Hotels, clinics and company lobbies want visitors greeted, answered and led to the right door when the desk is thinly staffed, and they want to sell advertising on the way. They need a self-driving reception guide robot: a friendly figure with fixed arms, a talking face that turns toward the visitor, and a large portrait advertising screen.

It works indoors on hard floors and short carpet, among children and luggage. It is wiped daily and docks itself to charge. Anyone must be able to stop it by hand without software having a say, and it may not restart until staff reset it. Staff change the battery with the robot standing.

The advertising screen is a stock 27 inch monitor: 354 × 620 mm, 4.0 kg, VESA 100 threads.

The maker assembles service robots and has a general metalworking shop. Regional suppliers offer moulding, forming, casting, machining, printing, extrusion and electronics.

| Need | Target or limit |
|---|---|
| Volume | 1,200 a year |
| Factory cost | at most €3,500 |
| Plan size | within 650 × 650 mm; drives along a 700 mm corridor |
| Height | at most 1,500 mm; middle of the face 1.05 to 1.35 m up |
| Mass | at most 50 kg |
| Speed | at least 1.0 m/s |
| Stop from full speed, power cut | within 0.5 m |
| Floor | crosses a 10 mm step; stands unpowered on a 10° slope |
| Supply and run | 25.2 V, 67 W average, 6 h |
| Visitor leaning on screen or head | 100 N downward |
| Extra load on the advertising screen | 25 N |
| Head movement from rest | 40° each way; 20° up, 8° down |

## Design

**1. What a leaning visitor and a doorstep ask**

I allow 40 kg, but adding up the assemblies gives about 45 kg, so the bad cases use 45 kg (441 N).
- On 10° the slope pulls with 441 × sin 10° = 77 N.
- The screen leans back 16° to face standing readers, so its lower edge comes 310 mm ahead of the robot's centre. A visitor's 100 N may act there.
- On the head, 100 N can act 141 mm behind the tilt axis when the face looks fully up.

**2. Turning on the spot without falling on its face**

Two driven wheels stand on the centre line, 350 mm apart, with four castors around them.
- Driven wheels in front and castors only behind would be simpler. With the axle at the centre, nothing stands under the screen. With the axle 150 mm forward, the tail sweeps a radius of 420 mm.
- Four castors at x ±102, y ±168 hold it both ways. Their 20 mm trail can bring the contact in to 148 mm. The castors carry about 233 N, so the robot begins to lean at 233 × 0.148 = 34 N m. The visitor's 100 N asks 100 × (0.310 − 0.148) = 16 N m.
- The 4 kg screen pulls forward at about 205 mm. The 3.2 kg battery at 115 mm behind and a 3 kg steel block at 156 mm behind balance it.

**3. Keeping the driven wheels on the floor**

With the front castors on a 10 mm step, rigid wheels would hang 5 to 6 mm in the air. Each wheel can therefore drop 11 mm.
- Two springs, 85 mm free and 71 mm fitted, push each wheel down with about 60 N. With its own weight, each wheel bears 104 N.
- The carriers run on 12 mm hardened posts in ball bushes. The wheel overhangs the posts by 50 mm. Plain bushes with friction of 0.2 would lose 2 × 0.2 × (104 × 50 / 57) = 36 N of that spring force.
- On level floor the carriers rest against their upper buffers, so a sideways push is borne on the full track.

**4. Drive and brakes**

Bought 165 mm hub motors give 4 N m rated and 10 N m peak. They need no gearbox or coupling, which serves the cost aim.
- Speed: 140 rpm × π × 0.165 / 60 = 1.21 m/s.
- Step: the front castors carry up to 128 N, and a 75 mm wheel on a 10 mm edge needs 0.93 of its load. That is 119 N, or 4.9 N m a wheel, with a grip of 119 / 208 = 0.57.
- A narrow sill can put nearly the whole weight on the driven wheels: 221 N × 39.4 mm = 8.7 N m each.
- Spring-applied brakes of 3 N m each would give 6 / 0.0825 = 73 N, less than the slope's 77 N. Brakes of 4 N m give 8 / 0.0825 = 97 N, with a grip of 97 / 208 = 0.47. That stops 45 kg in 0.34 m.
- The centre of mass lies about 0.31 m up, so this stop asks 97 × 0.31 = 30 N m. The robot begins to lean at 34 N m and topples at 441 × 0.125 = 55 N m.
- Each brake takes 20 W to open. The power board then holds it at 10 W, as the 6 h has no more to spare.

**5. A frame that stays when the covers come off**

Load-bearing covers would save parts, but opening them for the battery would loosen the head. A welded frame needs a jig and straightening. I use two 20 × 40 mm aluminium channels, 781 mm long, sawn from one extrusion. Their drilled holes set the height of everything hung on them, and one piece serves both sides.

The screen hangs on two steel angles. With the visitor, the extra load and its own weight, the moment at the channels is 100 × 0.29 + 64 × 0.185 = 41 N m. A 3 mm flange would bend over 13.5 mm to about 150 MPa on average, and twice that at its ends. Even S355 would leave a margin of only 1.2, where 1.5 is usual. The angles are therefore 5 mm thick and bend over 14.5 mm: 300 × (3 / 5)² × 14.5 / 13.5 = 116 MPa, a margin of 3. S235 would do for a visitor at mid-edge, but one at a lower corner loads one angle harder, so I use S355.

**6. A head that moves with its cables inside**

A servo directly under the neck would block the cables. Each axis has a bus servo beside it and a spur pair instead.
- Turning: 0.5 × 84 / 24 = 1.75 N m before losses, on a vertical axis in two 40 × 52 × 7 bearings.
- Tilting: head and neck weigh about 2.5 kg together. If all of it lay 20 mm off the tilt axis, it would ask 0.5 N m, and a direct servo would have nothing to spare. The 90:24 pair gives 1.9 N m.
- A leaning visitor exceeds the servo's stall torque, so the head sinks onto a steel bar. The bar takes 14.6 / 0.026 = 560 N.
- The neck is cast in A356 round a sand core, because its 28 mm bore bends and cannot be drilled.

**7. Covers for 1,200 robots a year**

Thermoformed covers have cheaper tools, but each needs trimming and bonded-on fixings. At this volume I mould 3 mm ABS with ribs and bosses in place. PC-ABS is used for the head. Sheet parts are laser-cut and bent, which needs no press tools. Eight identical brackets carry the column's front and rear covers.

The rear cover pulls off six ball studs. With its strap unscrewed, the battery then slides out backward.

**8. Touching, seeing and stopping**

The base band slides 4 mm forward or back onto normally closed switches. A lidar looks through a slot, a depth camera watches the floor ahead, and six sensors watch for edges. When lidar or camera sees someone within 3 m, the controller slows the robot to 0.3 m/s. At 1 m/s² that takes 0.7 m, while a visitor may walk 1.3 m toward it. The screen's edge stands 0.2 m ahead of the lidar, so 0.8 m is left for noticing them. The red key at the column's top works a latching switch that drops a relay. This cuts motors and servos and lets the brakes close. Only a reset button behind the hatch rearms it.

**9. Energy and cables**

The pack holds 25.2 × 20 = 504 Wh. Using 80% of it at 67 W gives 6.0 h. Power and signal looms run in separate channels. Five cables of 3.5 to 4 mm pass through the 24 mm bore of the neck's spindle.

**Making**
- Laser-cut: base plate, deck, top plate, bridges, brackets, cradle.
- Sawn and drilled: channels, tilt yoke. The wheel carriers are then milled.
- Turned: posts, bearing housing, spindle, tilt shaft. Gears are hobbed.
- Moulded: covers, arms, head, neck ball.
- Bought: hub motors, castors, battery, servos, sensors, computer, screens, switches.

**Assembly and service**
1. Fit sensors, balance weight, motor driver and bumper switches to the base plate, then castor bridges and wheel units.
2. Add the deck with power board and channels, then the lidar.
3. Fit the top plate with neck bearings, stop key and cap, then the finished head and neck.
4. Hang computer, service panel and brackets; lay the looms.
5. Close sides and front; fit band, screen and arms.
6. Slide in the battery, then fit the rear covers and hatch.

**Check against the brief**

| Target | Verdict |
|---|---|
| Volume | not shown: the processes suit 1,200 a year, but suppliers' and assembly capacity must be worked out |
| Cost | not costed; hub motors, sawn channels and repeated brackets serve it, but quotes must show the €3,500 before release |
| Plan size | met: 540 × 584 mm with the band slid back |
| Corridor | met driving straight, at 540 mm wide; a full turn sweeps 714 mm |
| Height, face | met: 1,354 mm at full nod; face at 1.20 to 1.22 m |
| Mass | met as an estimate, 45 kg; to be weighed |
| Speed | met: 1.21 m/s on a free floor; 0.3 m/s near people |
| Stop | 0.34 m calculated, which leaves 0.16 / 1.21 = 0.13 s for the brakes to close; to be tested |
| 10 mm step | to be tested; it depends on a grip of 0.57 |
| 10° slope | met at 45 kg: the brakes hold 97 N against 77 N, which is enough to 12.7°; with 3 N m each they would hold only to 9.5°; the wheels need a grip of 77 / 208 = 0.37 |
| Supply and run | 6.0 h at 67 W, but not shown to keep to it: screens, computer, fan and sensors take 47 W and open brakes 20 W, so the share of driving must be worked out |
| 100 N and 25 N on the screen | met with the visitor at the middle of the lower edge, on a margin of 3; not shown at a lower corner, where 100 × 0.177 = 18 N m also twists the two angles: to be worked out, then tested |
| 100 N on the head | to be tested at the screw bosses in the head's plastic back; the head sinks onto its stop |
| Head movement | met: 45° each way, 25° up, 10° down |
| Hand stop and reset | wired without software; to be tested. Screen and head hide the only key from the front, so a second must be added there |
| Battery change standing | met: it slides out 103 mm up, over the 76 mm high band |
| Carpet, wiping | to be tested: drag on short carpet, and cleaners on paint, ABS and PC |
| Docking | charging contacts are fitted; the dock and the way onto it must be worked out |

All these weak spots stay open:
- A push of about 441 × 0.125 / 1.2 = 46 N at head height can topple it forward. By the time the driven wheels lift off, it leans 4°, and its weight acts only about 125 mm behind the front castors' contact. Backward, after reversing, it is no steadier. Both pairs of castors must stand further out under a longer base, but not a heavier one, which would ask more grip at the step. Within 650 mm each pair gains about 40 mm, for 441 × 0.165 / 1.2 = 61 N; whether that is enough among children has to be tested. The base plate, band and lower covers are round and have to be worked out anew for it.
- The screen's lower edge stands 40 mm ahead of the bumper, so only the sensors protect it. It can strike a child, so it needs a soft, touch-sensitive edge that stops the wheels. From full speed that takes 0.34 m, but from the 0.3 m/s near people only 0.34 × (0.3 / 1.21)² = 0.02 m. Still to be worked out are a profile that gives way by this much, and by what the robot rolls before the brakes bite, and how it holds on a stock monitor.
- The bumper does not feel a sideways touch. The screen's corners swing out past it in a turn, so that edge must run round them, and up the sides until these lie within the bumper's circle. Once its switch opens, the bumper itself gives at most 4 − 1.3 = 2.7 mm of the 0.02 m, so it needs a soft face.
- Nothing measures distance behind, so it reverses at 0.2 m/s at most. It needs a rear distance sensor.
- The main switch cuts the computer without shutting it down. The power board must hold its supply until then.

**Still too easy to push over**

The model that follows has neither the longer base with its castors further out nor the touch edge. Safe work among children is missed until it has both, and both hold up its release. So do the bumper's soft face, the front stop key and the rear sensor, which it also lacks.

design.py (build123d, millimetres) builds the pieces and their assembly, and ends with product, the parts list, where each made piece names the folder of its shop programs. Its other words: bodies: what moves as one, the first standing still; joins: how the copies of a body hold; joints: a tree, each at 0 in the pose drawn; stops: copies that meet at the end of a range; couples: gears, screws, belts and cables; followers: pushed along until they touch; rolls: how it runs on the floor; springs: their two ends; cables: drawn only; order: each copy with the way it comes from, and how far; show: about six seconds of the product at work; along: threaded on before the wire is fixed; carries: the load of its use; yearly: how many are made in a year; spec: the ratings, loads, sizes and flows of such a product; drives: what moves each axis. Part 1 of 5:

FILE: design.py
"""Reception guide robot with a portrait advertising display. It faces -Y; +X is its left."""

import functools
import math

from build123d import *


X, Y, Z = Vector(1, 0, 0), Vector(0, 1, 0), Vector(0, 0, 1)
SIDES = (1, -1)
UPRIGHT = (Align.CENTER, Align.CENTER, Align.MIN)
HANGING = (Align.CENTER, Align.CENTER, Align.MAX)
DRAFT = 1
CLEAR = {3: 3.4, 4: 4.5, 5: 5.5, 6: 6.6}  # clearance holes
PITCH = {3: 0.5, 4: 0.7, 5: 0.8, 6: 1.0}
CAP_HEAD = {3: 5.5, 4: 7, 5: 8.5, 6: 10}
PILOT = {2.2: 1.7, 2.9: 2.3, 4.2: 3.3}  # cored holes for thread-forming screws
CLINCH = {3: (4.2, 6.3, 1.5), 4: (5.4, 7.9, 2), 5: (6.4, 8.7, 2)}  # self-clinching nuts: hole, body, height
STUD_HOLE, STUD_STAND = 9, 3  # the covers' ball studs: hole for the socket, and from there to the cover's boss

# Body: a cone that sweeps into a slim column
BASE_R, BAND_Z0, BAND_Z1 = 270, 24, 77
WAIST_R, WAIST_Z, SWEEP_R = 100.5, 326, 470  # where cone and column would meet, and the radius between them
COLUMN_R, COLUMN_Z = 108, 979
WALL, SEAM, SIDE_SEAM, PANEL_SINK = 3, 0.5, 1, 2
LAP, LAP_Z, LAP_PLAY = 6, 84, 0.3  # from this height up, the side panels reach under the rebated edges of the silver shells
RIB_T, RIB_H, RIB_DRAFT = 1.8, 8, 1.5
SKIRT_RIBS, FRONT_RIBS, SIDE_RIBS, REAR_RIBS, UPPER_RIBS = (120, 160), (270, 420, 570, 660), (270, 350, 545, 740), (120, 200), (760,)  # heights
LIP_R, LIP_Z, LIP_SCREW_Z, LIP_SCREW_X, LIP_SEAT = 261.5, 50, 60, 36, 252  # the feet of skirt and side panels inside the band
SIDE_FRONT = [(36, 48), (140, 47), (229, 45), (300, 42.5), (370, 40.5), (440, 42.5), (600, 52), (730, 59), (785, 65), (806, 76)]  # height, angle from the front
SIDE_REAR = [(806, 104), (785, 116), (730, 122.5), (600, 127.5), (490, 133.5), (393, 138.5), (327, 139.5), (263, 136.5), (200, 133), (140, 131), (36, 129.5)]
SIDE_TIP, SIDE_TOP = 812, 816  # where the seam turns, and where the lap under it ends
CHEST_EDGE = [(990, 82), (972, 72), (940, 56), (890, 42), (852, 29), (838, 15)]  # behind the display
CHEST_TIP = 835
WAVE = [(0, 645), (29, 651), (50, 663), (70, 671), (110, 674)]  # joint of the rear shells: x, z
REAR_FOOT, LEDGE_RISE = BAND_Z1 + SEAM, 0.4  # the ledge over the band leans, so that the moulds shut on it at an angle
SLOT_Z0, SLOT_Z1, SLOT_END = 209, 229, 41
HATCH_W, HATCH_Z0, HATCH_Z1, HATCH_CORNER = 58, 232, 324, 10
HATCH_MAGNET_Z, HATCH_SOCKET_Y = (252, 304), 108.6
VENT_PITCH, VENT_COLUMNS, VENT_D = 7.5, 7, (1.6, 2.2, 2.8)
VENT_OUTER, VENT_INNER = ((655, 36), (280, 29.5)), ((630, 15.5), (330, 12))  # top and foot of a field's edge: height, angle from the back
VENT_MIDDLE, VENT_MIDDLE_X = (605, 350), (-5, 0, 5)
PORT_Z, PORT_Y, PORT_TILT, PORT_D, PORT_BORE = 357, -115, 14, 45, 33
CAP_R, CAP_Z, CAP_RIM, CAP_SCREW_R = 83, 1022, 982, 93
KEY_W, KEY_Y, KEY_R, KEY_Z, KEY_PROUD = 56, 62, 98, 990, 0.6
KEY_PIN_Y, KEY_PIN_Z, KEY_PIN_D, KEY_PIN_HOLE, KEY_SWING = 53, 1014, 4, 4.1, 7  # the key is hinged under the cap, so that a push on its top or its slope turns it
KEY_ARM_X, KEY_ARM_T, KEY_RIB_T, KEY_LUG, KEY_LUG_Y = 20, 2.4, 1, (2.4, 6, 3), 71
KEY_BRACKET_T, KEY_BRACKET_Y, KEY_PLAY, KEY_SCREW_X = 2, (62, 92), 0.4, 18
SLOT_WALL = [(0, -50), (50, -50), (232, 89)]  # back of the lidar slot: x, y
LINER_FEET = [(0, -36), (112, 13), (-112, 13), (85, -110), (-85, -110)]
ROOF_T, ROOF_SCREWS = 2, [(22, -41), (-22, -41), (138, 29), (-138, 29)]

# Arms: y and z of shoulder, elbow and hand
SHOULDER, ELBOW, HAND, ARM_R = (7, 934), (-46, 798), (-143, 750), 36
ARM_X0, ARM_JOINT, ARM_X1, ARM_WALL, ARM_ROUND = 101, 113, 130, 2.5, 14
ARM_SCREW_Y, ARM_SCREW_Z = 15, (938, 912)
ARM_LIP, ARM_LIP_H = 1.2, 2  # the base's lip stands inside the cover's
ARM_NOTCH = (8, 0.6)  # in the base's rim under the hand: room for what is left of the cover's gate
ARM_STUD_X, ARM_STUDS = 116, [(-14, 931), (-46, 798), (-118, 762)]
ARM_RELIEF_Y, HAND_STRUT_L = -12, 60  # behind this the shoulder is flat, so that the rear shell slides past it
PRY_HOLE_Z, PRY_HOLE_X, PRY_HOLE_D = 862, 117, 2.4  # a pin in it lifts the arm's cover

# Display, in its own frame: X across, Y into its back, Z up from its lower edge
DISPLAY = Location((0, -310, 460), (-16, 0, 0))
DISPLAY_W, DISPLAY_H, DISPLAY_EDGE, DISPLAY_BACK, DISPLAY_HUMP = 354, 620, 14, 26, 42
PICTURE_W, PICTURE_H = 336, 598
VESA, VESA_Z = 100, 310  # VESA MIS-D 100, four M4
MOUNT_T, ANGLE_T, MOUNT_X, MOUNT_Z, MOUNT_H, MOUNT_EAR = 3, 5, 33, 739, 60, 44  # thickness of the display's plate, and of the angles that carry it
MOUNT_SCREWS = [(-150, MOUNT_Z + 13), (-150, MOUNT_Z - 13)]  # y, z

# Head, in its own frame: X across, Y into its back, Z up from its lower edge
HEAD_LEAN = 16
HEAD = Location((0, -94, 1076), (-HEAD_LEAN, 0, 0))
HEAD_W, HEAD_H, HEAD_CORNER, HEAD_JOINT, HEAD_DEEP, HEAD_WALL, HEAD_DRAFT = 185, 285, 36, 60, 82, 2.5, 1
HEAD_RISE, BACK_DRAFT = 13, 6  # the crown rises toward the back, so that it lies nearly level
BACK_DOME, BACK_ROUND = 52, 4  # the back falls away to a narrow rim
GLASS_T, GLASS_RIM, GLASS_SEAT, PANE_ROOM, TAPE_T, TAPE_W = 1.5, 3.2, 2.2, 1.1, 0.5, 5
LCD_W, LCD_H, LCD_T, LCD_Z, LCD_PICTURE = 143, 229, 5, 134, (136, 217)
LCD_Y = GLASS_SEAT + HEAD_WALL
FOAM_T, PRESSURE_Y, PRESSURE_T = 1.5, LCD_Y + LCD_T + 1, 1.5  # the foam is squeezed to 1
HEAD_STUDS, HEAD_STUD_Y = [(s * 58, 268) for s in SIDES], HEAD_JOINT - STUD_STAND  # the face hangs on these and is screwed under its chin
CHIN_SCREW_X, CHIN_SCREW_Y, CHIN_FOOT = 42, 49, 14
BACK_TAB, BACK_TAB_Z = (7, 1.5, 3), (100, 240)  # width, thickness and reach of the tabs that centre the frame on the back
GATE_FLAT = (12, 1.8)  # under the back's rim, where its gate is cut off
TAIL_SLOT, TAIL_Z = (30, 5), 13  # way for the touch layer's flat cable
PRESSURE_SCREWS = [(s * 80.5, z) for s in SIDES for z in (68, 222)]
GRILLE_L, GRILLE_W, GRILLE_Y, GRILLE_Z, GRILLE_BAR, CHIN_GRILLE_L, CHIN_BAR = 68, 34, 31, 183, 2.4, 96, 6
SPEAKER_DEEP = 15
CARD_SLOT_Z, SIDE_DIMPLE_Z, SIDE_DIMPLE_D = 66, 84, 5
WINDOW_W, WINDOW_H, WINDOW_Z, WINDOW_TILT, WINDOW_Y, WINDOW_WALL = 81, 57, 223, 14, 71, 1.8
FACE_CAMERA = (22, 265)
MIC_X, MIC_Y = (-45, -27, -9, 9, 27, 45), 22
MIC_BOARD, MIC_ROW, MIC_PORT, MIC_PLUG, MIC_TAPE_T = (108, 24), 6, 0.5, (0, -7), 1
HEAD_BOARD, HEAD_BOARD_Z, HEAD_BOARD_HOLES = (110, 54), 226, [(s * 50, z) for s in SIDES for z in (-22, 14)]
HEAD_PLUGS = {"supply": (14, -20), "audio": (-6, -20), "servo": (-30, -20), "panel": (30, -20), "left speaker": (-48, -2), "right speaker": (48, -2), "microphones": (0, 22)}
CAMERA_HOLES, CAMERA_LENS, CAMERA_REACH = 30, 8, 6

# Neck and head axes
PIVOT_Y, PIVOT_Z, BALL_R, BALL_WALL, BALL_GAP, BALL_CUP = 56, 87, 47, 2.5, 1.1, 24.6
NECK_R, NECK_FOOT_R, NECK_BORE, NECK_Y, NECK_BEND, NECK_END = 24, 27, 28, 123, 26, 74.5
NECK_SCREWS = [(s * 15, t * 11.5) for s in SIDES for t in SIDES]
YAW_Y, YAW_RANGE, PITCH_RANGE = 16, 45, (-25, 10)
YAW_OVERRUN, PITCH_OVERRUN, STOP_BAR_R, STOP_BAR_D = 3, 0.7, 34, 8  # steel stops lie this far past the ranges
FOOT_D, FOOT_Z, FOOT_PCD, FOOT_PILOT = 64, 1011, 52, 34
YOKE_W, YOKE_L, YOKE_T, YOKE_CHEEK, YOKE_FRONT = 68, 36, 6, 10, 26
SHAFT_D, JOURNAL_D, SHAFT_SQUARE, SQUARE_PLAY, CROSS_PIN, LIMITER_D = 10, 8, 6, 0.06, (4, 30), 7
CHEEK_X, CHEEK_T, CHEEK_FOOT_Y, CHEEK_SCREW_X = 51, 3, 70, 68
CHEEK_FRONT, CHEEK_FEET = 24, {1: (54, 198), -1: (54, 116)}
MODULE, PINION_TEETH, YAW_TEETH, SECTOR_TEETH, GEAR_W, GEAR_GAP = 1, 24, 84, 90, 8, 9.6  # GEAR_GAP: from the servo's plate to the gears
SECTOR_MESH, SECTOR_SPAN, SECTOR_HUB, BACKLASH, WAVE_SPRING_H = 16, (-8, 5), 10, 0.08, 1.5
YAW_BEARING, PITCH_BEARING, BEARING_FIT = (40, 52, 7), (8, 16, 5), 0.02  # play of the seats: outer rings are glued, inner rings slide on
HOUSING_D, HOUSING_FLANGE, HOUSING_PCD, HOUSING_SPIGOT, HOUSING_H = 60, 80, 70, 58, 26
SPINDLE_BORE, SPINDLE_SHOULDER, SPINDLE_FLANGE_T, SPINDLE_PCD = 24, 43, 7, 32
SERVO_L, SERVO_W, SERVO_AXIS, SERVO_UP, SERVO_DOWN, SERVO_TIP = 40.4, 20, 10.1, 7.5, 29.2, 12.9
SPLINE_TEETH, SPLINE_D, SPLINE_ROOT = 25, 5.9, 5.4  # the usual 25T servo output
SERVO_HOLES = [(x, y) for x in (-34.85, 14.65) for y in (-5, 5)]
STOP_SWITCH_Y, PLUNGER_D, PLUNGER_H, PLUNGER_TRAVEL = 78, 9, 30, 3.5

# Chassis
PLATE_R, PLATE_Z, PLATE_T = 262, 27, 5
FLOOR = PLATE_Z + PLATE_T
WHEEL_D, WHEEL_W, WHEEL_X, DROOP = 165, 45, 175, 11
AXLE_Z, AXLE_D, AXLE_FLATS, AXLE_COLLAR, AXLE_WASHER, AXLE_NUT = WHEEL_D / 2, 16, 14, 26, (17, 30, 3), (24, 8)  # the axle's end is M16 x 1.5
BRAKE_D, BRAKE_L, BRAKE_HUB_D, BRAKE_LEVER, BRAKE_SWING = 84, 24, 24, (64, 14, 2), 25
POST_X, POST_Y, POST_D, BUFFER_D, BUFFER_T = 125, 45, 12, 20, 6
CARRIER_W, CARRIER_L, CARRIER_H = 30, 124, 60
CARRIER_Z = FLOOR + BUFFER_T + DROOP
CARRIER_TOP = CARRIER_Z + CARRIER_H
BUSH_D, BUSH_L = 21, 57  # linear ball bush LM12LUU
SLEEVE_Z, SLEEVE_D = CARRIER_TOP + BUFFER_T, 18  # on a level floor the carriers stand against their upper buffers: the wheels can only drop, and bear a push from the side on their whole track
SPRING_D, SPRING_WIRE, SPRING_FREE, SPRING_COILS = 26, 2.2, 85, 8  # 31 N each: the drive wheels bear 210 N in all, enough to push the castors up 10 mm, and no stop lifts a castor
CASTOR_X, CASTOR_Y, CASTOR_H, CASTOR_D, CASTOR_TRAIL, CASTOR_HOLES, CASTOR_ROOM = 102, 168, 95, 75, 20, 48, 121
BRIDGE_T, BRIDGE_W, BRIDGE_X, BRIDGE_FOOT, BRIDGE_SCREWS = 5, 70, 170, 28, [(188, -41), (188, -15)]
BRIDGE_LEG, BRIDGE_TAPER = (-53, -3), (138, 120)  # the legs stand inward of the castors, clear of the cone; the top turns toward them from here
DECK_R, DECK_Z, DECK_T, DECK_POST_D = 184, 180, 6, 16
DECK_TOP = DECK_Z + DECK_T
SKIRT_BRACKET_W, SKIRT_BRACKET_Y, SKIRT_BRACKET_X, SKIRT_BRACKET_NOTCH = 94, 235, 30, 16
BAND_TOP, BAND_FOOT_R, BAND_FLANGE_R, BAND_FLANGE_T = BAND_Z1 - 1, BASE_R - 1, 254, 2.5
BAND_TRAVEL = BAND_FOOT_R - WALL - PLATE_R  # the band is the bumper: it slides this far forward or back, and then meets the base plate's rim
BAND_GUIDE, BAND_SPACER, BAND_WASHER, BAND_SLOT_W, BAND_TAB_W = (217, 124), (5.3, 8, PLATE_Z - BAND_Z0), (5.3, 15, 1), 8.4, 22
BUMPER_SWITCH, BUMPER_HOLES, BUMPER_BUSH, BUMPER_PLUNGER_D, BUMPER_STROKE = (49, 24, 17.5), 25.4, (12, 12), 8, 6
BATTERY, BATTERY_Y, BATTERY_SOCKET = (164, 122, 70), 115, (52, 20)  # it lies on the rear bridge and slides out backward
CRADLE_Z, CRADLE_T, CRADLE_W, CRADLE_LIP, CRADLE_SIDE = CASTOR_H + BRIDGE_T, 3, 150, 24, (110, 48)  # CRADLE_SIDE: middle and length of the side lips
BATTERY_Z, CRADLE_SCREWS, STRAP_SCREWS = CRADLE_Z + CRADLE_T, *([(s * x, 28) for s in SIDES] for x in (48, 18))  # all behind the battery
STRAP_T, STRAP_W, STRAP_REACH, STRAP_STUD_Z = 2, 60, 76, 160
BATTERY_PAD, PAD_FITTED, BATTERY_BUFFER, BUFFER_FITTED = (50, 40, 5), 3.5, (50, 36, 8), 6.5  # the buffer keeps the rear shell's studs off the pack
STRAP_Y, STRAP_UNDER = BATTERY_Y + BATTERY[1] / 2 + BUFFER_FITTED, BATTERY_Z + BATTERY[2] + PAD_FITTED
DRIVER, DRIVER_Y, DRIVER_HOLES = (150, 97, 31), 60, (140, 60)
DRIVER_SOCKETS = {"right motor": (-45, -25), "bus": (-15, -25), "supply": (15, -25), "left motor": (45, -25)}
WEIGHT, WEIGHT_Y, WEIGHT_SCREW_X, WEIGHT_THREAD = (80, 80, 60), 156, 25, 14
CONTACT_Y, CONTACT_SCREW_X = 205, 40
CLIFF_SENSORS, CLIFF_D = [(s * x, y) for x, y in ((60, -232), (222, -92), (60, 232)) for s in SIDES], 16  # at the rim, outside the castors
LIDAR_Y, LIDAR_D, LIDAR_H, LIDAR_PCD = -112, 76, 41, 56
LIDAR_PLATE, LIDAR_PLATE_HOLES = (110, 72, 4), (94, 44)
POWER_BOARD, POWER_BOARD_Y, STANDOFF_H, BOARD_T = (160, 112), 84, 8, 1.6
POWER_BOARD_HOLES = [*((s * 75, t * 51) for s in SIDES for t in SIDES), (-2, -19)]
DECK_WAYS, DECK_WAY_D = [(102, 84), (-102, 84)], 38
SKIRT_TONGUE, SKIRT_TONGUE_X, SKIRT_TONGUE_Y = (30, 2.4), 60, -160
POWER_PLUGS = {"battery": (72, 16), "driver": (72, -14), "left brake": (73, -27), "right brake": (73, -38), "dock": (56, 50), "charger": (42, 50),
               "main switch": (58, -48), "display": (46, -48), "stop": (34, -49), "reset": (23, -49), "release": (9, -49), "yaw servo": (-7, -49), "head": (-21, -49), "computer": (-36, -48),
               "front bumper": (-73, -42), "rear bumper": (-73, -33), "driver bus": (-73, -22), **{f"cliff {k}": (-73, 10 * k - 20) for k in range(1, 7)}}

# Column frame
SPINE_X, SPINE_W, SPINE_D, SPINE_FLANGE, SPINE_WEB, SPINE_END_X = 55, 20, 40, 8, 4, 5
TOP_Z, TOP_T, TOP_R = 967, 3, 100
TOP, SERVO_WAY, SERVO_WAY_D = TOP_Z + TOP_T, (45, -50), 18
SPINE_FACE, SPINE_INSIDE = SPINE_D / 2, SPINE_X + SPINE_W / 2 - SPINE_WEB
HAT_T, HAT_W, HAT_H, HAT_Y, HAT_REAR_X, HAT_FRONT_X = 2, 84, 24, 80, 15, 27
REAR_HATS, UPPER_HATS, FRONT_HATS, CHEST_HAT, WAIST_HAT = (365, 622), (695, 890), (490, 815), 890, 325
TONGUE, TONGUE_Y = (12, 2.4), 56  # locates the rear shell in its lowest bracket
LUG_X, LUG_Z, LUG_T, LUG_H = 49, (440, 660), 3, 24
SERVICE_Y, SERVICE_Z, SERVICE_H, SERVICE_X, SERVICE_PITCH, SWITCH_HOLE = 108, 278, 68, 15, 22, 12.2
TRAY_Z, TRAY_H, TRAY_T, TRAY_SCREW_Z = 420, 180, 2, (440, 588)
COMPUTER, COMPUTER_Z, COMPUTER_HOLES = (90, 120), 515, (80, 110)
TOP_SOCKETS, SIDE_SOCKETS = range(-30, 31, 12), (-30, -8, 14)
LOOM_TIES, LOOM_D, LOOM_STAND, TIE_HOLE = [(1, 400), (1, 640), (-1, 760)], 11, 8.5, 5  # side and height of each cable tie
FAN, FAN_T, FAN_HOLES, FAN_Y = 60, 15, 50, 58
DEPTH_CAMERA_Y, DEPTH_CAMERA_HOLES, DEPTH_SNOUT = -96, 60, (20, 14)  # it looks level through the port


def turned(radius, angle):
    return radius * math.cos(math.radians(angle)), radius * math.sin(math.radians(angle))


def grid(width, depth, y=0):
    return [(s * width / 2, y + t * depth / 2) for s in SIDES for t in SIDES]


def ring_of(diameter, count, start=45, y=0):
    return [(a, b + y) for a, b in (turned(diameter / 2, start + 360 / count * k) for k in range(count))]


def slope(angle):
    return math.tan(math.radians(angle))


def mirrored(vector, side):
    return Vector(side * vector.X, vector.Y, vector.Z)


def peg(at, way, length, diameter, draft=DRAFT):
    """A boss or core pin: its diameter at the tip, from where it grows along way."""
    plane = Plane(at, z_dir=way)
    if not draft:
        return Solid.make_cylinder(diameter / 2, length, plane)
    return Solid.make_cone(diameter / 2, diameter / 2 + length * slope(draft), length, plane)


def block(xs, ys, zs):
    return Solid.make_box(*(abs(b - a) for a, b in (xs, ys, zs)), Plane((min(xs), min(ys), min(zs))))


def lathed(outline):
    with BuildPart() as body:
        with BuildSketch(Plane.XZ):
            Polygon(*outline, align=None)
        revolve(axis=Axis.Z)
    return body.part


def folded(line, thickness, plane=Plane.XZ):
    """The section of bent sheet, from its middle line; inside radii are one thickness."""
    with BuildSketch(plane) as section:
        with BuildLine() as middle:
            FilletPolyline(*line, radius=1.5 * thickness)
        trace(middle.line, line_width=thickness)
    return section.sketch.clean()


def rod(outline):
    """A turned piece from (diameter, z) pairs, closed on its axis."""
    return lathed([(0, outline[0][1]), *((d / 2, z) for d, z in outline), (0, outline[-1][1])])


def blind(at, way, diameter, depth):
    """A tapped hole at its major diameter, and the tap drill's hole below it."""
    core, drilled = diameter - PITCH[diameter], depth + 3 * PITCH[diameter]
    hole = lathed([(0, 0), (diameter / 2, 0), (diameter / 2, depth), (core / 2, depth), (core / 2, drilled), (0, drilled + 0.3 * core)])
    return hole.moved(Plane(at, z_dir=way).location)


def post(outline, size, depth):
    """A turned rod, tapped at both ends."""
    with BuildPart() as pillar:
        add(rod(outline))
        add([blind((0, 0, outline[0][1]), Z, size, depth), blind((0, 0, outline[-1][1]), -Z, size, depth)], mode=Mode.SUBTRACT)
    return pillar.part


# ---------------------------------------------------------------- body shells


@functools.cache
def sweep_line(depth):
    """The body's outline, depth under the paint: foot of the cone, the sweep's ends and middle, top of the column."""
    foot, waist, top = Vector(BASE_R, BAND_Z1), Vector(WAIST_R, WAIST_Z), Vector(COLUMN_R, COLUMN_Z)
    down, up = (foot - waist).normalized(), (top - waist).normalized()
    between = (down + up).normalized()
    centre = waist + between * (SWEEP_R / math.sin(math.radians(down.get_angle(up)) / 2))
    start, middle, end = (centre + way * (SWEEP_R + depth) for way in (Vector(down.Y, -down.X), -between, Vector(-up.Y, up.X)))
    return start + down * ((BAND_Z1 - start.Y) / down.Y), start, middle, end, end + up * ((COLUMN_Z + 30 - end.Y) / up.Y), centre


def radius_at(z, depth=0):
    foot, start, _, end, top, centre = sweep_line(depth)
    if start.Y < z < end.Y:
        return centre.X - math.sqrt((SWEEP_R + depth) ** 2 - (z - centre.Y) ** 2)
    a, b = (foot, start) if z <= start.Y else (end, top)
    return a.X + (b.X - a.X) * (z - a.Y) / (b.Y - a.Y)


@functools.cache
def skin(depth=0, lip=LIP_R, seam_at=90):
    """All that lies depth or more under the paint, over a ledge down to the lip inside the band."""
    foot, start, middle, end, top, _ = sweep_line(depth)
    ledge = BAND_Z1 + LIP_R - lip
    step = [(lip, ledge - 0.2), foot + (start - foot) * ((ledge + LEDGE_RISE - foot.Y) / (start.Y - foot.Y))]
    with BuildPart() as body:
        with BuildSketch(Plane.XZ):
            with BuildLine():
                Polyline(end, top, (0, top.Y), (0, LIP_Z - 30), (lip, LIP_Z - 30), *step, start)
                ThreePointArc(start, middle, end)
            make_face()
        revolve(axis=Axis.Z)
    return body.part.rotate(Axis.Z, seam_at)


def hide(sink=0, seam_at=90):
    """The wall of the whole body, from which each shell is cut."""
    return skin(sink, LIP_R, seam_at) - skin(sink + WALL, LIP_R - WALL, seam_at)


def wedge(edge, way):
    """All that lies behind an outline of (height, angle from way), seen from the column's axis."""
    across = Z.cross(way)
    with BuildPart() as zone:
        for reach in (10, 300):
            points = [way * reach + across * reach * slope(angle) + Z * z for z, angle in edge]
            steps = [0]
            for (z0, a0), (z1, a1) in zip(edge, edge[1:]):
                steps.append(steps[-1] + math.hypot(z1 - z0, WAIST_R * math.radians(a1 - a0)))
            add(Face(Wire([Edge.make_spline(points, parameters=steps), Edge.make_line(points[-1], points[0])])))
        loft(ruled=True)
    return zone.part


@functools.cache
def side_zone(side, grow):
    wider = lambda z: math.degrees(grow / radius_at(z))
    edge = [*((z + grow, a - 90 - wider(z)) for z, a in SIDE_FRONT), (SIDE_TIP + grow, 0), *((z + grow, a - 90 + wider(z)) for z, a in SIDE_REAR)]
    return wedge([(z, side * a) for z, a in edge], X * side)


@functools.cache
def chest_zone(grow):
    half = [(z - grow, a + math.degrees(grow / COLUMN_R)) for z, a in CHEST_EDGE]
    return wedge([*half, (CHEST_TIP - grow, 0), *((z, -a) for z, a in reversed(half))], -Y)


def side_seams(seam_at=90):
    """What the side panels take from a silver shell: their room, and the rebates over their laps."""
    under = skin(PANEL_SINK - LAP_PLAY, LIP_R, seam_at) & block((-300, 300), (-300, 300), (LAP_Z - SEAM, COLUMN_Z))
    return [cut for s in SIDES for cut in (side_zone(s, SEAM / 2), side_zone(s, LAP + SEAM) & under)]


def ribs(heights, sink=0, seam_at=90):
    """Level ribs round the inside of the wall."""
    rings = []
    for z in heights:
        root, tip = radius_at(z, sink + WALL / 2), radius_at(z, sink + WALL) - RIB_H
        thin = RIB_T / 2 - (root - tip) * slope(RIB_DRAFT)
        rings.append(lathed([(tip, z - thin), (root, z - RIB_T / 2), (root, z + RIB_T / 2), (tip, z + thin)]).rotate(Axis.Z, seam_at))
    return rings


def under_wave(rise):
    with BuildPart() as zone:
        with BuildSketch(Plane.XZ):
            with BuildLine():
                crest = Spline(*((-x, z + rise) for x, z in WAVE[:0:-1]), *((x, z + rise) for x, z in WAVE))
                Polyline(crest @ 1, (300, (crest @ 1).Y), (300, REAR_FOOT), (-300, REAR_FOOT), (-300, (crest @ 0).Y), crest @ 0)
            make_face()
        extrude(amount=-300)
    return zone.part


def hatch_zone(grow):
    with BuildPart() as zone:
        with BuildSketch(Plane.XZ.offset(-SERVICE_Y)):
            with Locations((0, (HATCH_Z0 + HATCH_Z1) / 2)):
                RectangleRounded(HATCH_W + 2 * grow, HATCH_Z1 - HATCH_Z0 + 2 * grow, HATCH_CORNER + grow)
        extrude(amount=-80, taper=-DRAFT if grow > 0 else DRAFT)
    return zone.part


def wells(seats, way):
    """Sunk seats for M4 screws, whose floors bear on the frame at seats: their bosses, pockets and holes."""
    return ([peg(p, way, 40, 14) for p in seats], [peg(Vector(p) + way * WALL, way, 40, 9) for p in seats], [peg(Vector(p) - way, way, WALL + 2, CLEAR[4], 0) for p in seats])


def lip_seats(way):
    return [way * LIP_SEAT + Z.cross(way) * s * LIP_SCREW_X + Z * LIP_SCREW_Z for s in SIDES]


def front_seats(heights):
    return [(s * HAT_FRONT_X, -HAT_Y, z) for z in heights for s in SIDES]


def rear_seats(heights):
    return [(s * HAT_REAR_X, HAT_Y + STUD_STAND, z) for z in heights for s in SIDES]


WAIST_SEATS = [(s * HAT_REAR_X, -HAT_Y - STUD_STAND, WAIST_HAT) for s in SIDES]
STRAP_SEATS = [(s * HAT_REAR_X, STRAP_Y + STRAP_T + STUD_STAND, STRAP_STUD_Z) for s in SIDES]
DEPTH_CAMERA_SEATS = [(s * DEPTH_CAMERA_HOLES / 2, DEPTH_CAMERA_Y, PORT_Z) for s in SIDES]


def rooted(bosses, sink=0, seam_at=90):
    """Bosses cut off in the middle of the wall that they stand on."""
    return [b & skin(sink + WALL / 2, LIP_R - WALL / 2, seam_at) for b in bosses]


def pilots(seats, way, screw, sink=0, seam_at=90):
    """Holes cored down to the wall."""
    return [peg(Vector(p) - way, way, 60, PILOT[screw] + 0.2, -0.55) & skin(sink + WALL - 0.5, LIP_R - WALL, seam_at) for p in seats]


PORT = Plane((0, PORT_Y, PORT_Z), x_dir=X, z_dir=(0, *turned(1, 180 - PORT_TILT)))


def port_seat():
    return peg(PORT.from_local_coords((0, 0, -9)), PORT.z_dir, 14, PORT_D - 18 * slope(PORT_TILT + 2), PORT_TILT + 2)


BAND_GUIDES = grid(*(2 * half for half in BAND_GUIDE))
CASTORS = grid(2 * CASTOR_X, 2 * CASTOR_Y)


def make_base_band():
    """It hangs under the base plate by four slotted tabs, and the plungers of two switches keep it in the middle."""
    with BuildSketch(Plane.XY.offset(BAND_Z0)) as opening:
        Circle(BAND_FLANGE_R)
        with Locations(*CASTORS):
            Circle(CASTOR_ROOM / 2 + 2)
        with Locations(*BAND_GUIDES):
            SlotCenterToCenter(2 * BAND_TRAVEL, BAND_TAB_W, rotation=90, mode=Mode.SUBTRACT)
            SlotCenterToCenter(2 * BAND_TRAVEL + 1, BAND_SLOT_W, rotation=90)
    flange, inner = BAND_Z0 + BAND_FLANGE_T, BAND_FLANGE_R - BAND_TAB_W
    with BuildPart() as band:
        with BuildSketch(Plane.XZ) as section:
            Polygon((inner, BAND_Z0), (BAND_FOOT_R, BAND_Z0), (BASE_R, BAND_TOP), (BASE_R - WALL, BAND_TOP), (BAND_FOOT_R - WALL, flange), (inner, flange), align=None)
            fillet(section.vertices().group_by(Axis.Y)[0].sort_by(Axis.X)[-1], WALL)
        revolve(axis=Axis.Z)
        extrude(opening.sketch, BAND_FLANGE_T, mode=Mode.SUBTRACT)
    return band.part


def make_front_skirt():
    bosses, pockets, holes = wells(lip_seats(-Y), -Y)
    with BuildPart() as tongues:  # they reach under the deck
        with BuildSketch(Plane.XZ.offset(-SKIRT_TONGUE_Y)):
            with Locations(*[(s * SKIRT_TONGUE_X, DECK_Z - 1 - SKIRT_TONGUE[1] / 2) for s in SIDES]):
                Rectangle(*SKIRT_TONGUE)
        extrude(amount=50, taper=-0.55)
    with BuildPart() as skirt:
        add([hide(), *ribs(SKIRT_RIBS)])
        add(block((-300, 300), (-300, -40), (LIP_Z, SLOT_Z0)), mode=Mode.INTERSECT)
        add(side_seams(), mode=Mode.SUBTRACT)
        add(rooted(bosses + list(tongues.solids())))
        add(pockets + holes, mode=Mode.SUBTRACT)
    return skirt.part


def mount_window():
    with BuildPart() as window:
        with BuildSketch(Plane.XZ.offset(HAT_Y)):
            with Locations((0, MOUNT_Z)):
                RectangleRounded(2 * MOUNT_X + 4, MOUNT_H + 4, 3)
        extrude(amount=40, taper=-3 * DRAFT)
    return window.part


def make_front_shell():
    bosses, pockets, holes = wells(front_seats(FRONT_HATS), -Y)
    with BuildPart() as shell:
        add([hide(), *ribs(FRONT_RIBS)])
        add(block((-300, 300), (-300, -SIDE_SEAM / 2), (SLOT_Z1, COLUMN_Z)), mode=Mode.INTERSECT)
        add([*side_seams(), chest_zone(SEAM / 2)], mode=Mode.SUBTRACT)
        add(rooted([*bosses, *(peg(p, -Y, 60, 7.2, 0.6) for p in WAIST_SEATS), *(peg(p, -Y, 40, 6.5) for p in DEPTH_CAMERA_SEATS)]))
        add([*pockets, *holes, *pilots(WAIST_SEATS, -Y, 4.2), *pilots(DEPTH_CAMERA_SEATS, -Y, 2.9), port_seat(), mount_window()], mode=Mode.SUBTRACT)
    return shell.part


def make_chest_panel():  # behind the display
    bosses, pockets, holes = wells(front_seats([CHEST_HAT]), -Y)
    with BuildPart() as panel:
        add(hide())
        add(block((-300, 300), (-300, 0), (SIDE_TIP, COLUMN_Z)), mode=Mode.INTERSECT)
        add(chest_zone(-SEAM / 2), mode=Mode.INTERSECT)
        add(rooted(bosses))
        add(pockets + holes, mode=Mode.SUBTRACT)
    return panel.part


def vent_holes():
    """Two wide fields and a narrow one, with holes that grow toward their middles: x, z, diameter."""
    columns = []
    for k in range(VENT_COLUMNS):
        (top, a0), (foot, a1) = ([u + (v - u) * k / (VENT_COLUMNS - 1) for u, v in zip(p, q)] for p, q in zip(VENT_OUTER, VENT_INNER))
        across = lambda z, top=top, foot=foot, a0=a0, a1=a1: radius_at(z) * math.sin(math.radians(a0 + (a1 - a0) * (top - z) / (top - foot)))
        columns += [(k, top, foot, lambda z, s=s, across=across: s * across(z)) for s in SIDES]
    columns += [(k, *VENT_MIDDLE, lambda z, x=x: x) for k, x in enumerate(VENT_MIDDLE_X)]
    holes = []
    for k, top, foot, across in columns:
        for row in range(round(foot / VENT_PITCH), round(top / VENT_PITCH)):
            z = (row + k % 2 / 2) * VENT_PITCH
            holes.append((round(across(z), 1), z, VENT_D[min(max(int(min((top - z) / 55, (z - foot) / 25)), 0), 2)]))
    return holes


@functools.cache
def plain_rear_shell():
    """It hangs on six ball studs and pulls off backward over the band, which lays battery, fuse and computer open."""
    seats = rear_seats(REAR_HATS) + STRAP_SEATS
    with BuildPart() as tongue:
        with BuildSketch(Plane.XZ.offset(-TONGUE_Y)):
            with Locations((0, REAR_HATS[0])):
                Rectangle(*TONGUE)
        extrude(amount=-70, taper=-0.55)
    with BuildPart() as shell:
        add([skin(seam_at=-90) - skin(WALL, seam_at=-90), *ribs(REAR_RIBS, seam_at=-90)])  # it ends above the band, without ledge or lip
        add(under_wave(-SEAM / 2), mode=Mode.INTERSECT)
        add(side_seams(-90), mode=Mode.SUBTRACT)
        add(rooted([tongue.solid(), *(peg(p, Y, 60, 7.2, 0.6) for p in seats)], seam_at=-90))
        add([*pilots(seats, Y, 4.2, seam_at=-90), hatch_zone(SEAM / 4)], mode=Mode.SUBTRACT)
    return shell.part


def vent_pins():
    return [peg((x, math.sqrt(radius_at(z) ** 2 - x * x) - 7, z), Y, 10, d, 0) for x, z, d in vent_holes()]


def make_rear_shell():
    with BuildPart() as shell:
        add(plain_rear_shell())
        add(vent_pins(), mode=Mode.SUBTRACT)
    return shell.part


def make_upper_rear_shell():
    seats = rear_seats(UPPER_HATS)
    with BuildPart() as shell:
        add([hide(seam_at=-90), *ribs(UPPER_RIBS, seam_at=-90)])
        add(block((-300, 300), (SIDE_SEAM / 2, 300), (600, COLUMN_Z)), mode=Mode.INTERSECT)
        add([under_wave(SEAM / 2), *side_seams(-90)], mode=Mode.SUBTRACT)
        add(rooted([peg(p, Y, 40, 7.2, 0.6) for p in seats], seam_at=-90))
        add(pilots(seats, Y, 4.2, seam_at=-90), mode=Mode.SUBTRACT)
        with BuildSketch(Plane.YZ):  # ways for the arms' feet
            with Locations(*[(0, z) for z in ARM_SCREW_Z]):
                SlotCenterToCenter(2 * ARM_SCREW_Y, 19)
        extrude(amount=150, both=True, mode=Mode.SUBTRACT)
    return shell.part


def make_service_hatch():
    seats = [(0, HATCH_SOCKET_Y, z) for z in HATCH_MAGNET_Z]
    with BuildPart() as hatch:
        add(hide(seam_at=-90))
        add(hatch_zone(-SEAM / 4), mode=Mode.INTERSECT)
        add(rooted([peg(p, Y, 70, 9.5, 0.6) for p in seats], seam_at=-90))  # sockets for the magnets
        add([peg(p, Y, 70, 5.6, -0.55) & skin(WALL - 0.5, LIP_R - WALL, -90) for p in seats] + [peg(p, Y, SERVICE_Y + 3 - HATCH_SOCKET_Y, 6.1, 0) for p in seats], mode=Mode.SUBTRACT)
    return hatch.part


def make_left_side_panel():
    bosses, pockets, holes = wells(lip_seats(X), X)
    with BuildPart() as lugs:  # forked lugs that lie on the spine
        with BuildSketch(Plane.YZ.offset(LUG_X)):
            with Locations(*[(-SPINE_FACE - LUG_T / 2, z) for z in LUG_Z]):
                Rectangle(LUG_T - 2 * (SPINE_X + SPINE_W / 2 - LUG_X) * slope(0.55), LUG_H)
        extrude(amount=70, taper=-0.55)
        with BuildSketch(Plane.XZ):
            with Locations(*[(LUG_X, z) for z in LUG_Z]):
                SlotCenterToCenter(2 * (SPINE_X - LUG_X), CLEAR[5])
        extrude(amount=2 * SPINE_FACE, mode=Mode.SUBTRACT)
    with BuildPart() as panel:
        add([hide(PANEL_SINK, 180), *ribs(SIDE_RIBS, PANEL_SINK, 180)])
        add(block((20, 300), (-300, 300), (LIP_Z, SIDE_TOP)), mode=Mode.INTERSECT)
        add(side_zone(1, LAP), mode=Mode.INTERSECT)
        add(block((20, 300), (-300, 300), (LIP_Z - 1, LAP_Z)) - side_zone(1, -SEAM / 2), mode=Mode.SUBTRACT)
        with BuildSketch(Plane.YZ):  # the lidar slot's round end
            with Locations((SLOT_END - 150, (SLOT_Z0 + SLOT_Z1) / 2)):
                SlotOverall(300, SLOT_Z1 - SLOT_Z0)
        extrude(amount=300, mode=Mode.SUBTRACT)
        add(rooted(bosses + list(lugs.solids()), PANEL_SINK, 180))
        add(pockets + holes, mode=Mode.SUBTRACT)
    return panel.part


def make_right_side_panel():
    with BuildPart() as panel:
        add(mirror(make_left_side_panel(), Plane.YZ, mode=Mode.PRIVATE))
    return panel.part


def slot_outline(back, radius):
    """The lidar slot in plan, to back behind its wall."""
    line = [*((-x, y + back) for x, y in SLOT_WALL[:0:-1]), *((x, y + back) for x, y in SLOT_WALL[1:])]
    with BuildSketch() as outline:
        with BuildLine():
            FilletPolyline(*line, radius=60)
            Polyline(line[-1], (260, -260), (-260, -260), line[0])
        make_face()
        Circle(radius, mode=Mode.INTERSECT)
        if back > WALL:
            with GridLocations(2 * SPINE_X, 0, 2, 1):
                RectangleRounded(SPINE_W + 6, SPINE_D + 4, 2, mode=Mode.SUBTRACT)
    return outline.sketch


def liner_pockets():
    return [peg((*p, DECK_TOP + WALL), Z, SLOT_Z0 - DECK_TOP - WALL, 9) for p in LINER_FEET]


def make_slot_liner():
    floor_r, top_r = (radius_at(z, PANEL_SINK + WALL) - SEAM for z in (SLOT_Z0, SLOT_Z1))
    foot = SLOT_Z0 - WALL
    lean = (SLOT_Z1 - SLOT_Z0) * slope(DRAFT)
    with BuildPart() as wall:
        for back, way, mode in ((WALL, -1, Mode.ADD), (0, 1, Mode.SUBTRACT)):
            loft([Plane.XY.offset(z) * slot_outline(back + way * shift, 200 + 5 * way) for z, shift in ((SLOT_Z0, 0), (SLOT_Z1, lean))], ruled=True, mode=mode)
        add(Solid.make_cone(floor_r - 1, top_r, SLOT_Z1 - SLOT_Z0, Plane.XY.offset(SLOT_Z0)), mode=Mode.INTERSECT)
    with BuildPart() as liner:
        extrude(Plane.XY.offset(foot) * slot_outline(25, floor_r), WALL)
        add(wall.part)
        add([peg((*p, SLOT_Z1), -Z, SLOT_Z1 - SLOT_Z0, 6.5) for p in ROOF_SCREWS])
        add([peg((*p, DECK_TOP), Z, foot - DECK_TOP, 14) for p in LINER_FEET])
        add([peg((*p, SLOT_Z1), -Z, SLOT_Z1 - SLOT_Z0, PILOT[2.9] + 0.1, -0.55) for p in ROOF_SCREWS], mode=Mode.SUBTRACT)
        add(liner_pockets(), mode=Mode.SUBTRACT)
        add([peg((*p, DECK_TOP), Z, WALL, CLEAR[4], 0) for p in LINER_FEET] + [peg((0, LIDAR_Y, foot), Z, WALL, LIDAR_D + 2, 0)], mode=Mode.SUBTRACT)
    return liner.part


def make_slot_roof():
    with BuildPart() as roof:
        with BuildSketch():
            add(slot_outline(22, radius_at(SLOT_Z1 + ROOF_T, PANEL_SINK + WALL) - SEAM))
            with Locations(*ROOF_SCREWS):
                Circle(CLEAR[3] / 2, mode=Mode.SUBTRACT)
        extrude(amount=ROOF_T)
    return roof.part


def make_port_bezel():
    """A bright ring in the front shell. Z points out of the body."""
    seat = lambda z: PORT_D / 2 - 0.05 + z * slope(PORT_TILT + 2)
    with BuildPart() as bezel:
        with BuildSketch(Plane.XZ):
            Polygon((seat(-3), -3), (seat(0), 0), (seat(0), 0.6), (seat(0) - 0.6, 1), (PORT_BORE / 2 + 1.5, 1), (PORT_BORE / 2, -0.5), (PORT_BORE / 2, -3), align=None)
        revolve(axis=Axis.Z)
    return bezel.part


FUNNEL_THROAT = DEPTH_SNOUT[0] + 6
FUNNEL_OUTSIDE = [(FUNNEL_THROAT + 3.6, -9), (PORT_BORE + 4, -4.5), (PORT_BORE + 4.2, -3)]
FUNNEL_INSIDE = [(FUNNEL_THROAT, -9), (FUNNEL_THROAT + 0.1, -8), (PORT_BORE - 0.5, -3.5), (PORT_BORE, -3)]


def make_port_funnel():
    """The dark funnel behind the ring, with the depth camera's snout in its throat."""
    with BuildPart() as funnel:
        add(rod(FUNNEL_OUTSIDE))
        add(rod(FUNNEL_INSIDE), mode=Mode.SUBTRACT)
    return funnel.part


def cap_form(depth=0):
    lean = (COLUMN_R - CAP_R) / (CAP_Z - CAP_RIM)
    edge = lambda z: COLUMN_R - lean * (z - CAP_RIM) - depth * math.hypot(1, lean)
    knee = CAP_RIM - depth * math.tan(math.atan(lean) / 2)
    with BuildPart() as form:
        with BuildSketch(Plane.XZ) as section:
            Polygon((0, COLUMN_Z + SEAM), (COLUMN_R - depth, COLUMN_Z + SEAM), (COLUMN_R - depth, knee), (edge(CAP_Z - depth), CAP_Z - depth), (0, CAP_Z - depth), align=None)
            fillet(section.vertices().group_by(Axis.Y)[-1].sort_by(Axis.X)[-1], 5 - depth)
        revolve(axis=Axis.Z)
    return form.part


def key_zone(grow, draft):
    with BuildPart() as zone:
        with BuildSketch(Plane.XY.offset(KEY_Z)) as outline:
            with Locations((0, KEY_Y - grow)):
                Rectangle(KEY_W + 2 * grow, KEY_R, align=(Align.CENTER, Align.MIN))
            Circle(KEY_R + grow, mode=Mode.INTERSECT)
            fillet(outline.vertices(), 6 + grow)
        extrude(amount=40, taper=draft)
    return zone.part


CAP_SCREWS = ring_of(2 * CAP_SCREW_R, 4)


def make_column_cap():
    under = peg((0, 0, TOP), Z, CAP_RIM - TOP, 2 * TOP_R, 0)
    with BuildPart() as cap:
        add(cap_form())
        add(cap_form(WALL), mode=Mode.SUBTRACT)
        add([peg((*p, TOP), Z, 50, 7.5, 0.6) & (cap_form(WALL / 2) + under) for p in CAP_SCREWS])
        add([peg((*p, TOP), Z, 40, PILOT[4.2] + 0.2, -0.55) & (cap_form(WALL - 0.5) + under) for p in CAP_SCREWS], mode=Mode.SUBTRACT)
        add([key_zone(0.6, 0.5), peg((0, YAW_Y, CAP_Z - 5), Z, 10, FOOT_D + 2, 0)], mode=Mode.SUBTRACT)
    return cap.part


STOP_SWITCH_Z = TOP + KEY_BRACKET_T
KEY_PIN = Plane((0, KEY_PIN_Y, KEY_PIN_Z), x_dir=Y, z_dir=X)


def key_form():
    return key_zone(0, 0.5) & cap_form(-KEY_PROUD)


def key_moulding():
    reach, width, height = KEY_LUG
    with BuildPart() as arms:  # they reach under the cap to the pin
        with BuildSketch(Plane.XY.offset(KEY_Z)):
            with Locations(*[(s * KEY_ARM_X, KEY_PIN_Y - KEY_PIN_D) for s in SIDES]):
                Rectangle(KEY_ARM_T, KEY_Y + 1.5 - KEY_PIN_Y + KEY_PIN_D, align=(Align.CENTER, Align.MIN))
        extrude(amount=KEY_PIN_Z + KEY_PIN_D - KEY_Z, taper=0.55)
        fillet(arms.edges().group_by(Axis.Z)[-1].group_by(Axis.Y)[0], 3)
    with BuildPart() as rib:  # it rests on the switch's plunger
        with BuildSketch(Plane.XY.offset(STOP_SWITCH_Z + PLUNGER_H)):
            with Locations((0, STOP_SWITCH_Y + 1)):
                Rectangle(KEY_W - 2, KEY_RIB_T)
        extrude(amount=25, taper=-0.55)
        add(cap_form(1 - KEY_PROUD), mode=Mode.INTERSECT)
    with BuildPart() as key:
        add([key_form(), *arms.solids()])
        with BuildSketch(Plane.XY.offset(KEY_Z)):  # lugs that end its swing both ways
            with Locations((0, KEY_LUG_Y)):
                Rectangle(KEY_W + 2 * reach, width)
        extrude(amount=height, taper=DRAFT)
        add(key_zone(-2, 0.5) & cap_form(2 - KEY_PROUD), mode=Mode.SUBTRACT)
        add(rib.part)
    return key.part


def make_stop_key():
    with BuildPart() as key:
        add(key_moulding())
        add(drilled((KEY_PIN_HOLE, [(0, 0)]), plane=KEY_PIN), mode=Mode.SUBTRACT)
    return key.part


KEY_CHEEK = KEY_W / 2 + KEY_PLAY + KEY_BRACKET_T  # outside of the bracket
KEY_SCREWS = [(s * KEY_SCREW_X, STOP_SWITCH_Y) for s in SIDES]


def make_key_bracket():
    """It lies under the stop switch's collar. Its cheeks carry the key's pin, and their notches take a blow on the key before the switch does."""
    (front, back), cheek, floor, eye = KEY_BRACKET_Y, KEY_CHEEK - KEY_BRACKET_T / 2, TOP + KEY_BRACKET_T / 2, KEY_PIN_D + 0.5
    heel = KEY_LUG_Y + KEY_LUG[1] / 2
    sill = KEY_PIN_Z + Vector(heel - KEY_PIN_Y, KEY_Z - KEY_PIN_Z).rotate(Axis.Z, -KEY_SWING).Y
    lintel, throat, top, knee = KEY_Z + KEY_LUG[2], heel - 10, KEY_PIN_Z + eye, TOP + 8
    with BuildPart() as bracket:
        extrude(folded([(cheek, top), (cheek, floor), (-cheek, floor), (-cheek, top)], KEY_BRACKET_T, face_plane(STOP_SWITCH_Y)), KEY_W, both=True)
        with BuildSketch(Plane.YZ) as side:
            Polygon((front, TOP), (back, TOP), (back, knee), (heel + 6, sill), (throat, sill), (throat, lintel), (heel + 1, lintel), (heel + 1, lintel + 6), (KEY_PIN_Y + eye, top), (KEY_PIN_Y - eye, top), (KEY_PIN_Y - eye, sill), (front, knee), align=None)
            fillet(side.vertices().group_by(Axis.Y)[-1], 4)
        extrude(amount=KEY_W, both=True, mode=Mode.INTERSECT)
        add(drilled((STOP_SWITCH_HOLE, [(0, STOP_SWITCH_Y)]), (CLEAR[4], KEY_SCREWS), plane=Plane.XY.offset(TOP)) + drilled((KEY_PIN_HOLE, [(0, 0)]), plane=KEY_PIN), mode=Mode.SUBTRACT)
    return bracket.part


# ---------------------------------------------------------------- arms


def arm_outline(inset):
    """Upper arm and forearm, from the side."""
    with BuildSketch() as outline:
        with BuildLine() as bone:
            FilletPolyline(SHOULDER, ELBOW, HAND, radius=75)
        SlotArc(bone.wire(), 2 * (ARM_R - inset))
    return outline.sketch


def arm_form(way, depth=0):
    """The outer (way 1) or inner (way -1) half of the left arm, depth under the paint."""
    high, edge = (ARM_X1 - ARM_JOINT, ARM_ROUND) if way > 0 else (ARM_JOINT - ARM_X0, 10)
    with BuildPart() as form:
        extrude(Plane.YZ.offset(ARM_JOINT) * arm_outline(depth), high - depth, dir=X * way, taper=2 * DRAFT)
        fillet(form.faces().sort_by(Axis.X)[-1 if way > 0 else 0].edges(), edge - depth)
        if way < 0:
            add(skin(-SEAM - depth, LIP_R, 180), mode=Mode.SUBTRACT)
            add(block((0, COLUMN_R + SEAM + depth), (ARM_RELIEF_Y - depth, COLUMN_R), (SIDE_TIP - 50, COLUMN_Z)), mode=Mode.SUBTRACT)
    return form.part


def arm_lip(depth, high):
    """What lies depth under the paint, from the joint of the halves outward."""
    return extrude(Plane.YZ.offset(ARM_JOINT) * arm_outline(depth), high, dir=X, taper=2 * DRAFT, mode=Mode.PRIVATE)


def pry_hole():
    """Where it enters the back of the left upper arm, and the way out."""
    shoulder, elbow = (Vector(PRY_HOLE_X, y, z) for y, z in (SHOULDER, ELBOW))
    along = (shoulder - elbow).normalized()
    out = Vector(0, along.Z, -along.Y)
    edge = shoulder + out * ARM_R
    return edge + along * ((PRY_HOLE_Z - edge.Z) / along.Z), out


MOUNT_FACE = MOUNT_X + 0.2 + MOUNT_T  # outside of the display plate's cheeks
HAND_SEAT = Vector(MOUNT_FACE + HAND_STRUT_L, *MOUNT_SCREWS[0])


def arm_feet():  # two on the spine and one on the hand's strut
    seats = [*(Vector(SPINE_X + SPINE_W / 2, ARM_SCREW_Y, z) for z in ARM_SCREW_Z), HAND_SEAT]
    return [peg(p, X, ARM_JOINT - 2 - p.X, 15.5) for p in seats], [peg(p + X * WALL, X, ARM_JOINT - p.X, 10.5) for p in seats], [peg(p, X, WALL, CLEAR[5], 0) for p in seats]


HAND_FOOT = Vector(ARM_JOINT, HAND[0], HAND[1] - ARM_R)

def arm_notch():
    return block((ARM_JOINT - ARM_NOTCH[1], ARM_JOINT), (HAND_FOOT.Y - ARM_NOTCH[0] / 2, HAND_FOOT.Y + ARM_NOTCH[0] / 2), (HAND_FOOT.Z - 1, HAND_FOOT.Z + ARM_LIP + 0.1))


def arm_cover_moulding():
    seats = [Vector(ARM_STUD_X + STUD_STAND, *p) for p in ARM_STUDS]
    with BuildPart() as cover:
        add(arm_form(1))
        add([arm_form(1, ARM_WALL), arm_lip(ARM_LIP, ARM_LIP_H + 0.3)], mode=Mode.SUBTRACT)
        add([peg(p, X, ARM_X1 - 1 - p.X, 7.2) for p in seats])  # bosses for the ball studs
        add([peg(p, X, ARM_X1 - ARM_WALL + 0.5 - p.X, PILOT[4.2] + 0.1, -0.55) for p in seats], mode=Mode.SUBTRACT)
    return cover.part


def make_left_arm_cover():
    at, out = pry_hole()
    with BuildPart() as cover:
        add(arm_cover_moulding())
        add(peg(at + out * 2, -out, 6, PRY_HOLE_D, 0), mode=Mode.SUBTRACT)
    return cover.part


def make_left_arm_base():
    feet, pockets, holes = arm_feet()
    wall = arm_form(-1, ARM_WALL / 2)
    with BuildPart() as cups:  # for the studs' sockets
        add([peg((ARM_STUD_X, *p), -X, 20, STUD_HOLE + 5, 0.55) for p in ARM_STUDS])
        add([peg((ARM_STUD_X, *p), -X, 20, STUD_HOLE + 1.6, -0.55) for p in ARM_STUDS], mode=Mode.SUBTRACT)
        add(wall + block((ARM_JOINT - 1, ARM_X1), (-200, 100), (700, 1000)), mode=Mode.INTERSECT)
    with BuildPart() as base:
        add(arm_form(-1))
        add(arm_form(-1, ARM_WALL), mode=Mode.SUBTRACT)
        add([*(f - wall for f in feet), *cups.solids(), arm_lip(ARM_LIP + 0.15, ARM_LIP_H) - extrude(Plane.YZ.offset(ARM_JOINT) * arm_outline(ARM_WALL), ARM_LIP_H, dir=X, mode=Mode.PRIVATE)])
        add([*pockets, *holes, arm_notch()], mode=Mode.SUBTRACT)
    return base.part


def make_right_arm_cover():
    with BuildPart() as cover:
        add(mirror(make_left_arm_cover(), Plane.YZ, mode=Mode.PRIVATE))
    return cover.part


def make_right_arm_base():
    with BuildPart() as base:
        add(mirror(make_left_arm_base(), Plane.YZ, mode=Mode.PRIVATE))
    return base.part


# ---------------------------------------------------------------- head


def face_plane(y):
    """A plane of the head or display at depth y, with X across and the second axis up."""
    return Plane.XZ.offset(-y)


def head_outline(y, inset, rise):
    with BuildSketch(face_plane(y)) as outline:
        with Locations((0, (HEAD_H + rise) / 2)):
            RectangleRounded(HEAD_W - 2 * inset, HEAD_H + rise - 2 * inset, HEAD_CORNER - inset)
    return outline.sketch


def frame_block(front, inset):
    """The head's frame from a depth to its joint with the back, inset under the paint."""
    with BuildPart() as form:
        loft([head_outline(y, inset + (HEAD_JOINT - y) * slope(HEAD_DRAFT), HEAD_RISE * y / HEAD_JOINT) for y in (front, HEAD_JOINT)], ruled=True)
    return form.part


def grille_place(side):
    """On the outside of the head's side wall, Z out and X up."""
    x = HEAD_W / 2 - (HEAD_JOINT - GRILLE_Y) * slope(HEAD_DRAFT)
    return Plane((side * x, GRILLE_Y, GRILLE_Z), x_dir=Z, z_dir=(side, -slope(HEAD_DRAFT), 0))


def frame_form():
    with BuildPart() as form:
        add(frame_block(0, 0))
        extrude(head_outline(0, GLASS_RIM - PANE_ROOM, 0), GLASS_SEAT, dir=Y, mode=Mode.SUBTRACT)
        add([peg((x, HEAD_STUD_Y - HAT_T, z), -Y, HEAD_JOINT, STUD_HOLE + 2.2, 0.55) for x, z in HEAD_STUDS], mode=Mode.SUBTRACT)
    return form.part


def grille_slots(length, bar):
    """Concentric slots, tied by a V of bars at each end."""
    straight = length - GRILLE_W
    with BuildSketch() as slots:
        for outer in (29, 20, 11):
            SlotOverall(straight + outer, outer)
            SlotOverall(straight + outer - 4.6, outer - 4.6, mode=Mode.SUBTRACT)
        for end in SIDES:
            for side in SIDES:
                with Locations(Location((end * (straight / 2 - 7), 0), 90 - end * (90 - side * 45))):
                    Rectangle(30, bar, align=(Align.MIN, Align.CENTER), mode=Mode.SUBTRACT)
    return slots.sketch


def frame_openings():
    """What the side cores form, by the way that they draw: speaker openings, a card slot and a dimple, microphone ports, and the chin's grille and screw holes."""
    cuts = {}
    for side in SIDES:
        with BuildPart() as opening:
            with BuildSketch(Plane((side * (HEAD_W / 2 - 4), GRILLE_Y, GRILLE_Z), x_dir=Z, z_dir=X * side)):
                SlotOverall(GRILLE_L + 0.3, GRILLE_W + 0.3)
            extrude(amount=8)
        cuts[side, 0, 0] = [opening.part]
    cuts[1, 0, 0] += [block((HEAD_W / 2 - 4, HEAD_W / 2 + 4), (GRILLE_Y - 5, GRILLE_Y + 3), (CARD_SLOT_Z - 1.5, CARD_SLOT_Z + 1.5)), peg((HEAD_W / 2 - 1.1, GRILLE_Y, SIDE_DIMPLE_Z), X, 5.1, SIDE_DIMPLE_D, 0)]
    cuts[0, 0, 1] = [peg((x, MIC_Y, HEAD_H), Z, 8, 1.5, 0) for x in MIC_X]
    vents = extrude(Pos(0, GRILLE_Y, 4) * grille_slots(CHIN_GRILLE_L, CHIN_BAR), 8, dir=-Z, mode=Mode.PRIVATE)
    cuts[0, 0, -1] = [*vents.solids(), *(peg((s * CHIN_SCREW_X, CHIN_SCREW_Y, 4), -Z, 8, CLEAR[3], 0) for s in SIDES)]
    return cuts


FACE_CAMERA_Y = GLASS_SEAT + CAMERA_REACH + 0.5
CROWN_SLOPE = HEAD_RISE / HEAD_JOINT + slope(HEAD_DRAFT)
# Inside the frame's upper wall at the microphone ports, and inside its lower wall at the screws; Z points into the head
CROWN = Plane((0, MIC_Y, HEAD_H + HEAD_RISE - HEAD_WALL - (HEAD_JOINT - MIC_Y) * CROWN_SLOPE), x_dir=X, z_dir=(0, CROWN_SLOPE, -1))
CHIN = Plane((0, CHIN_SCREW_Y, HEAD_WALL + (HEAD_JOINT - CHIN_SCREW_Y) * slope(HEAD_DRAFT)), x_dir=X, z_dir=(0, slope(HEAD_DRAFT), 1))
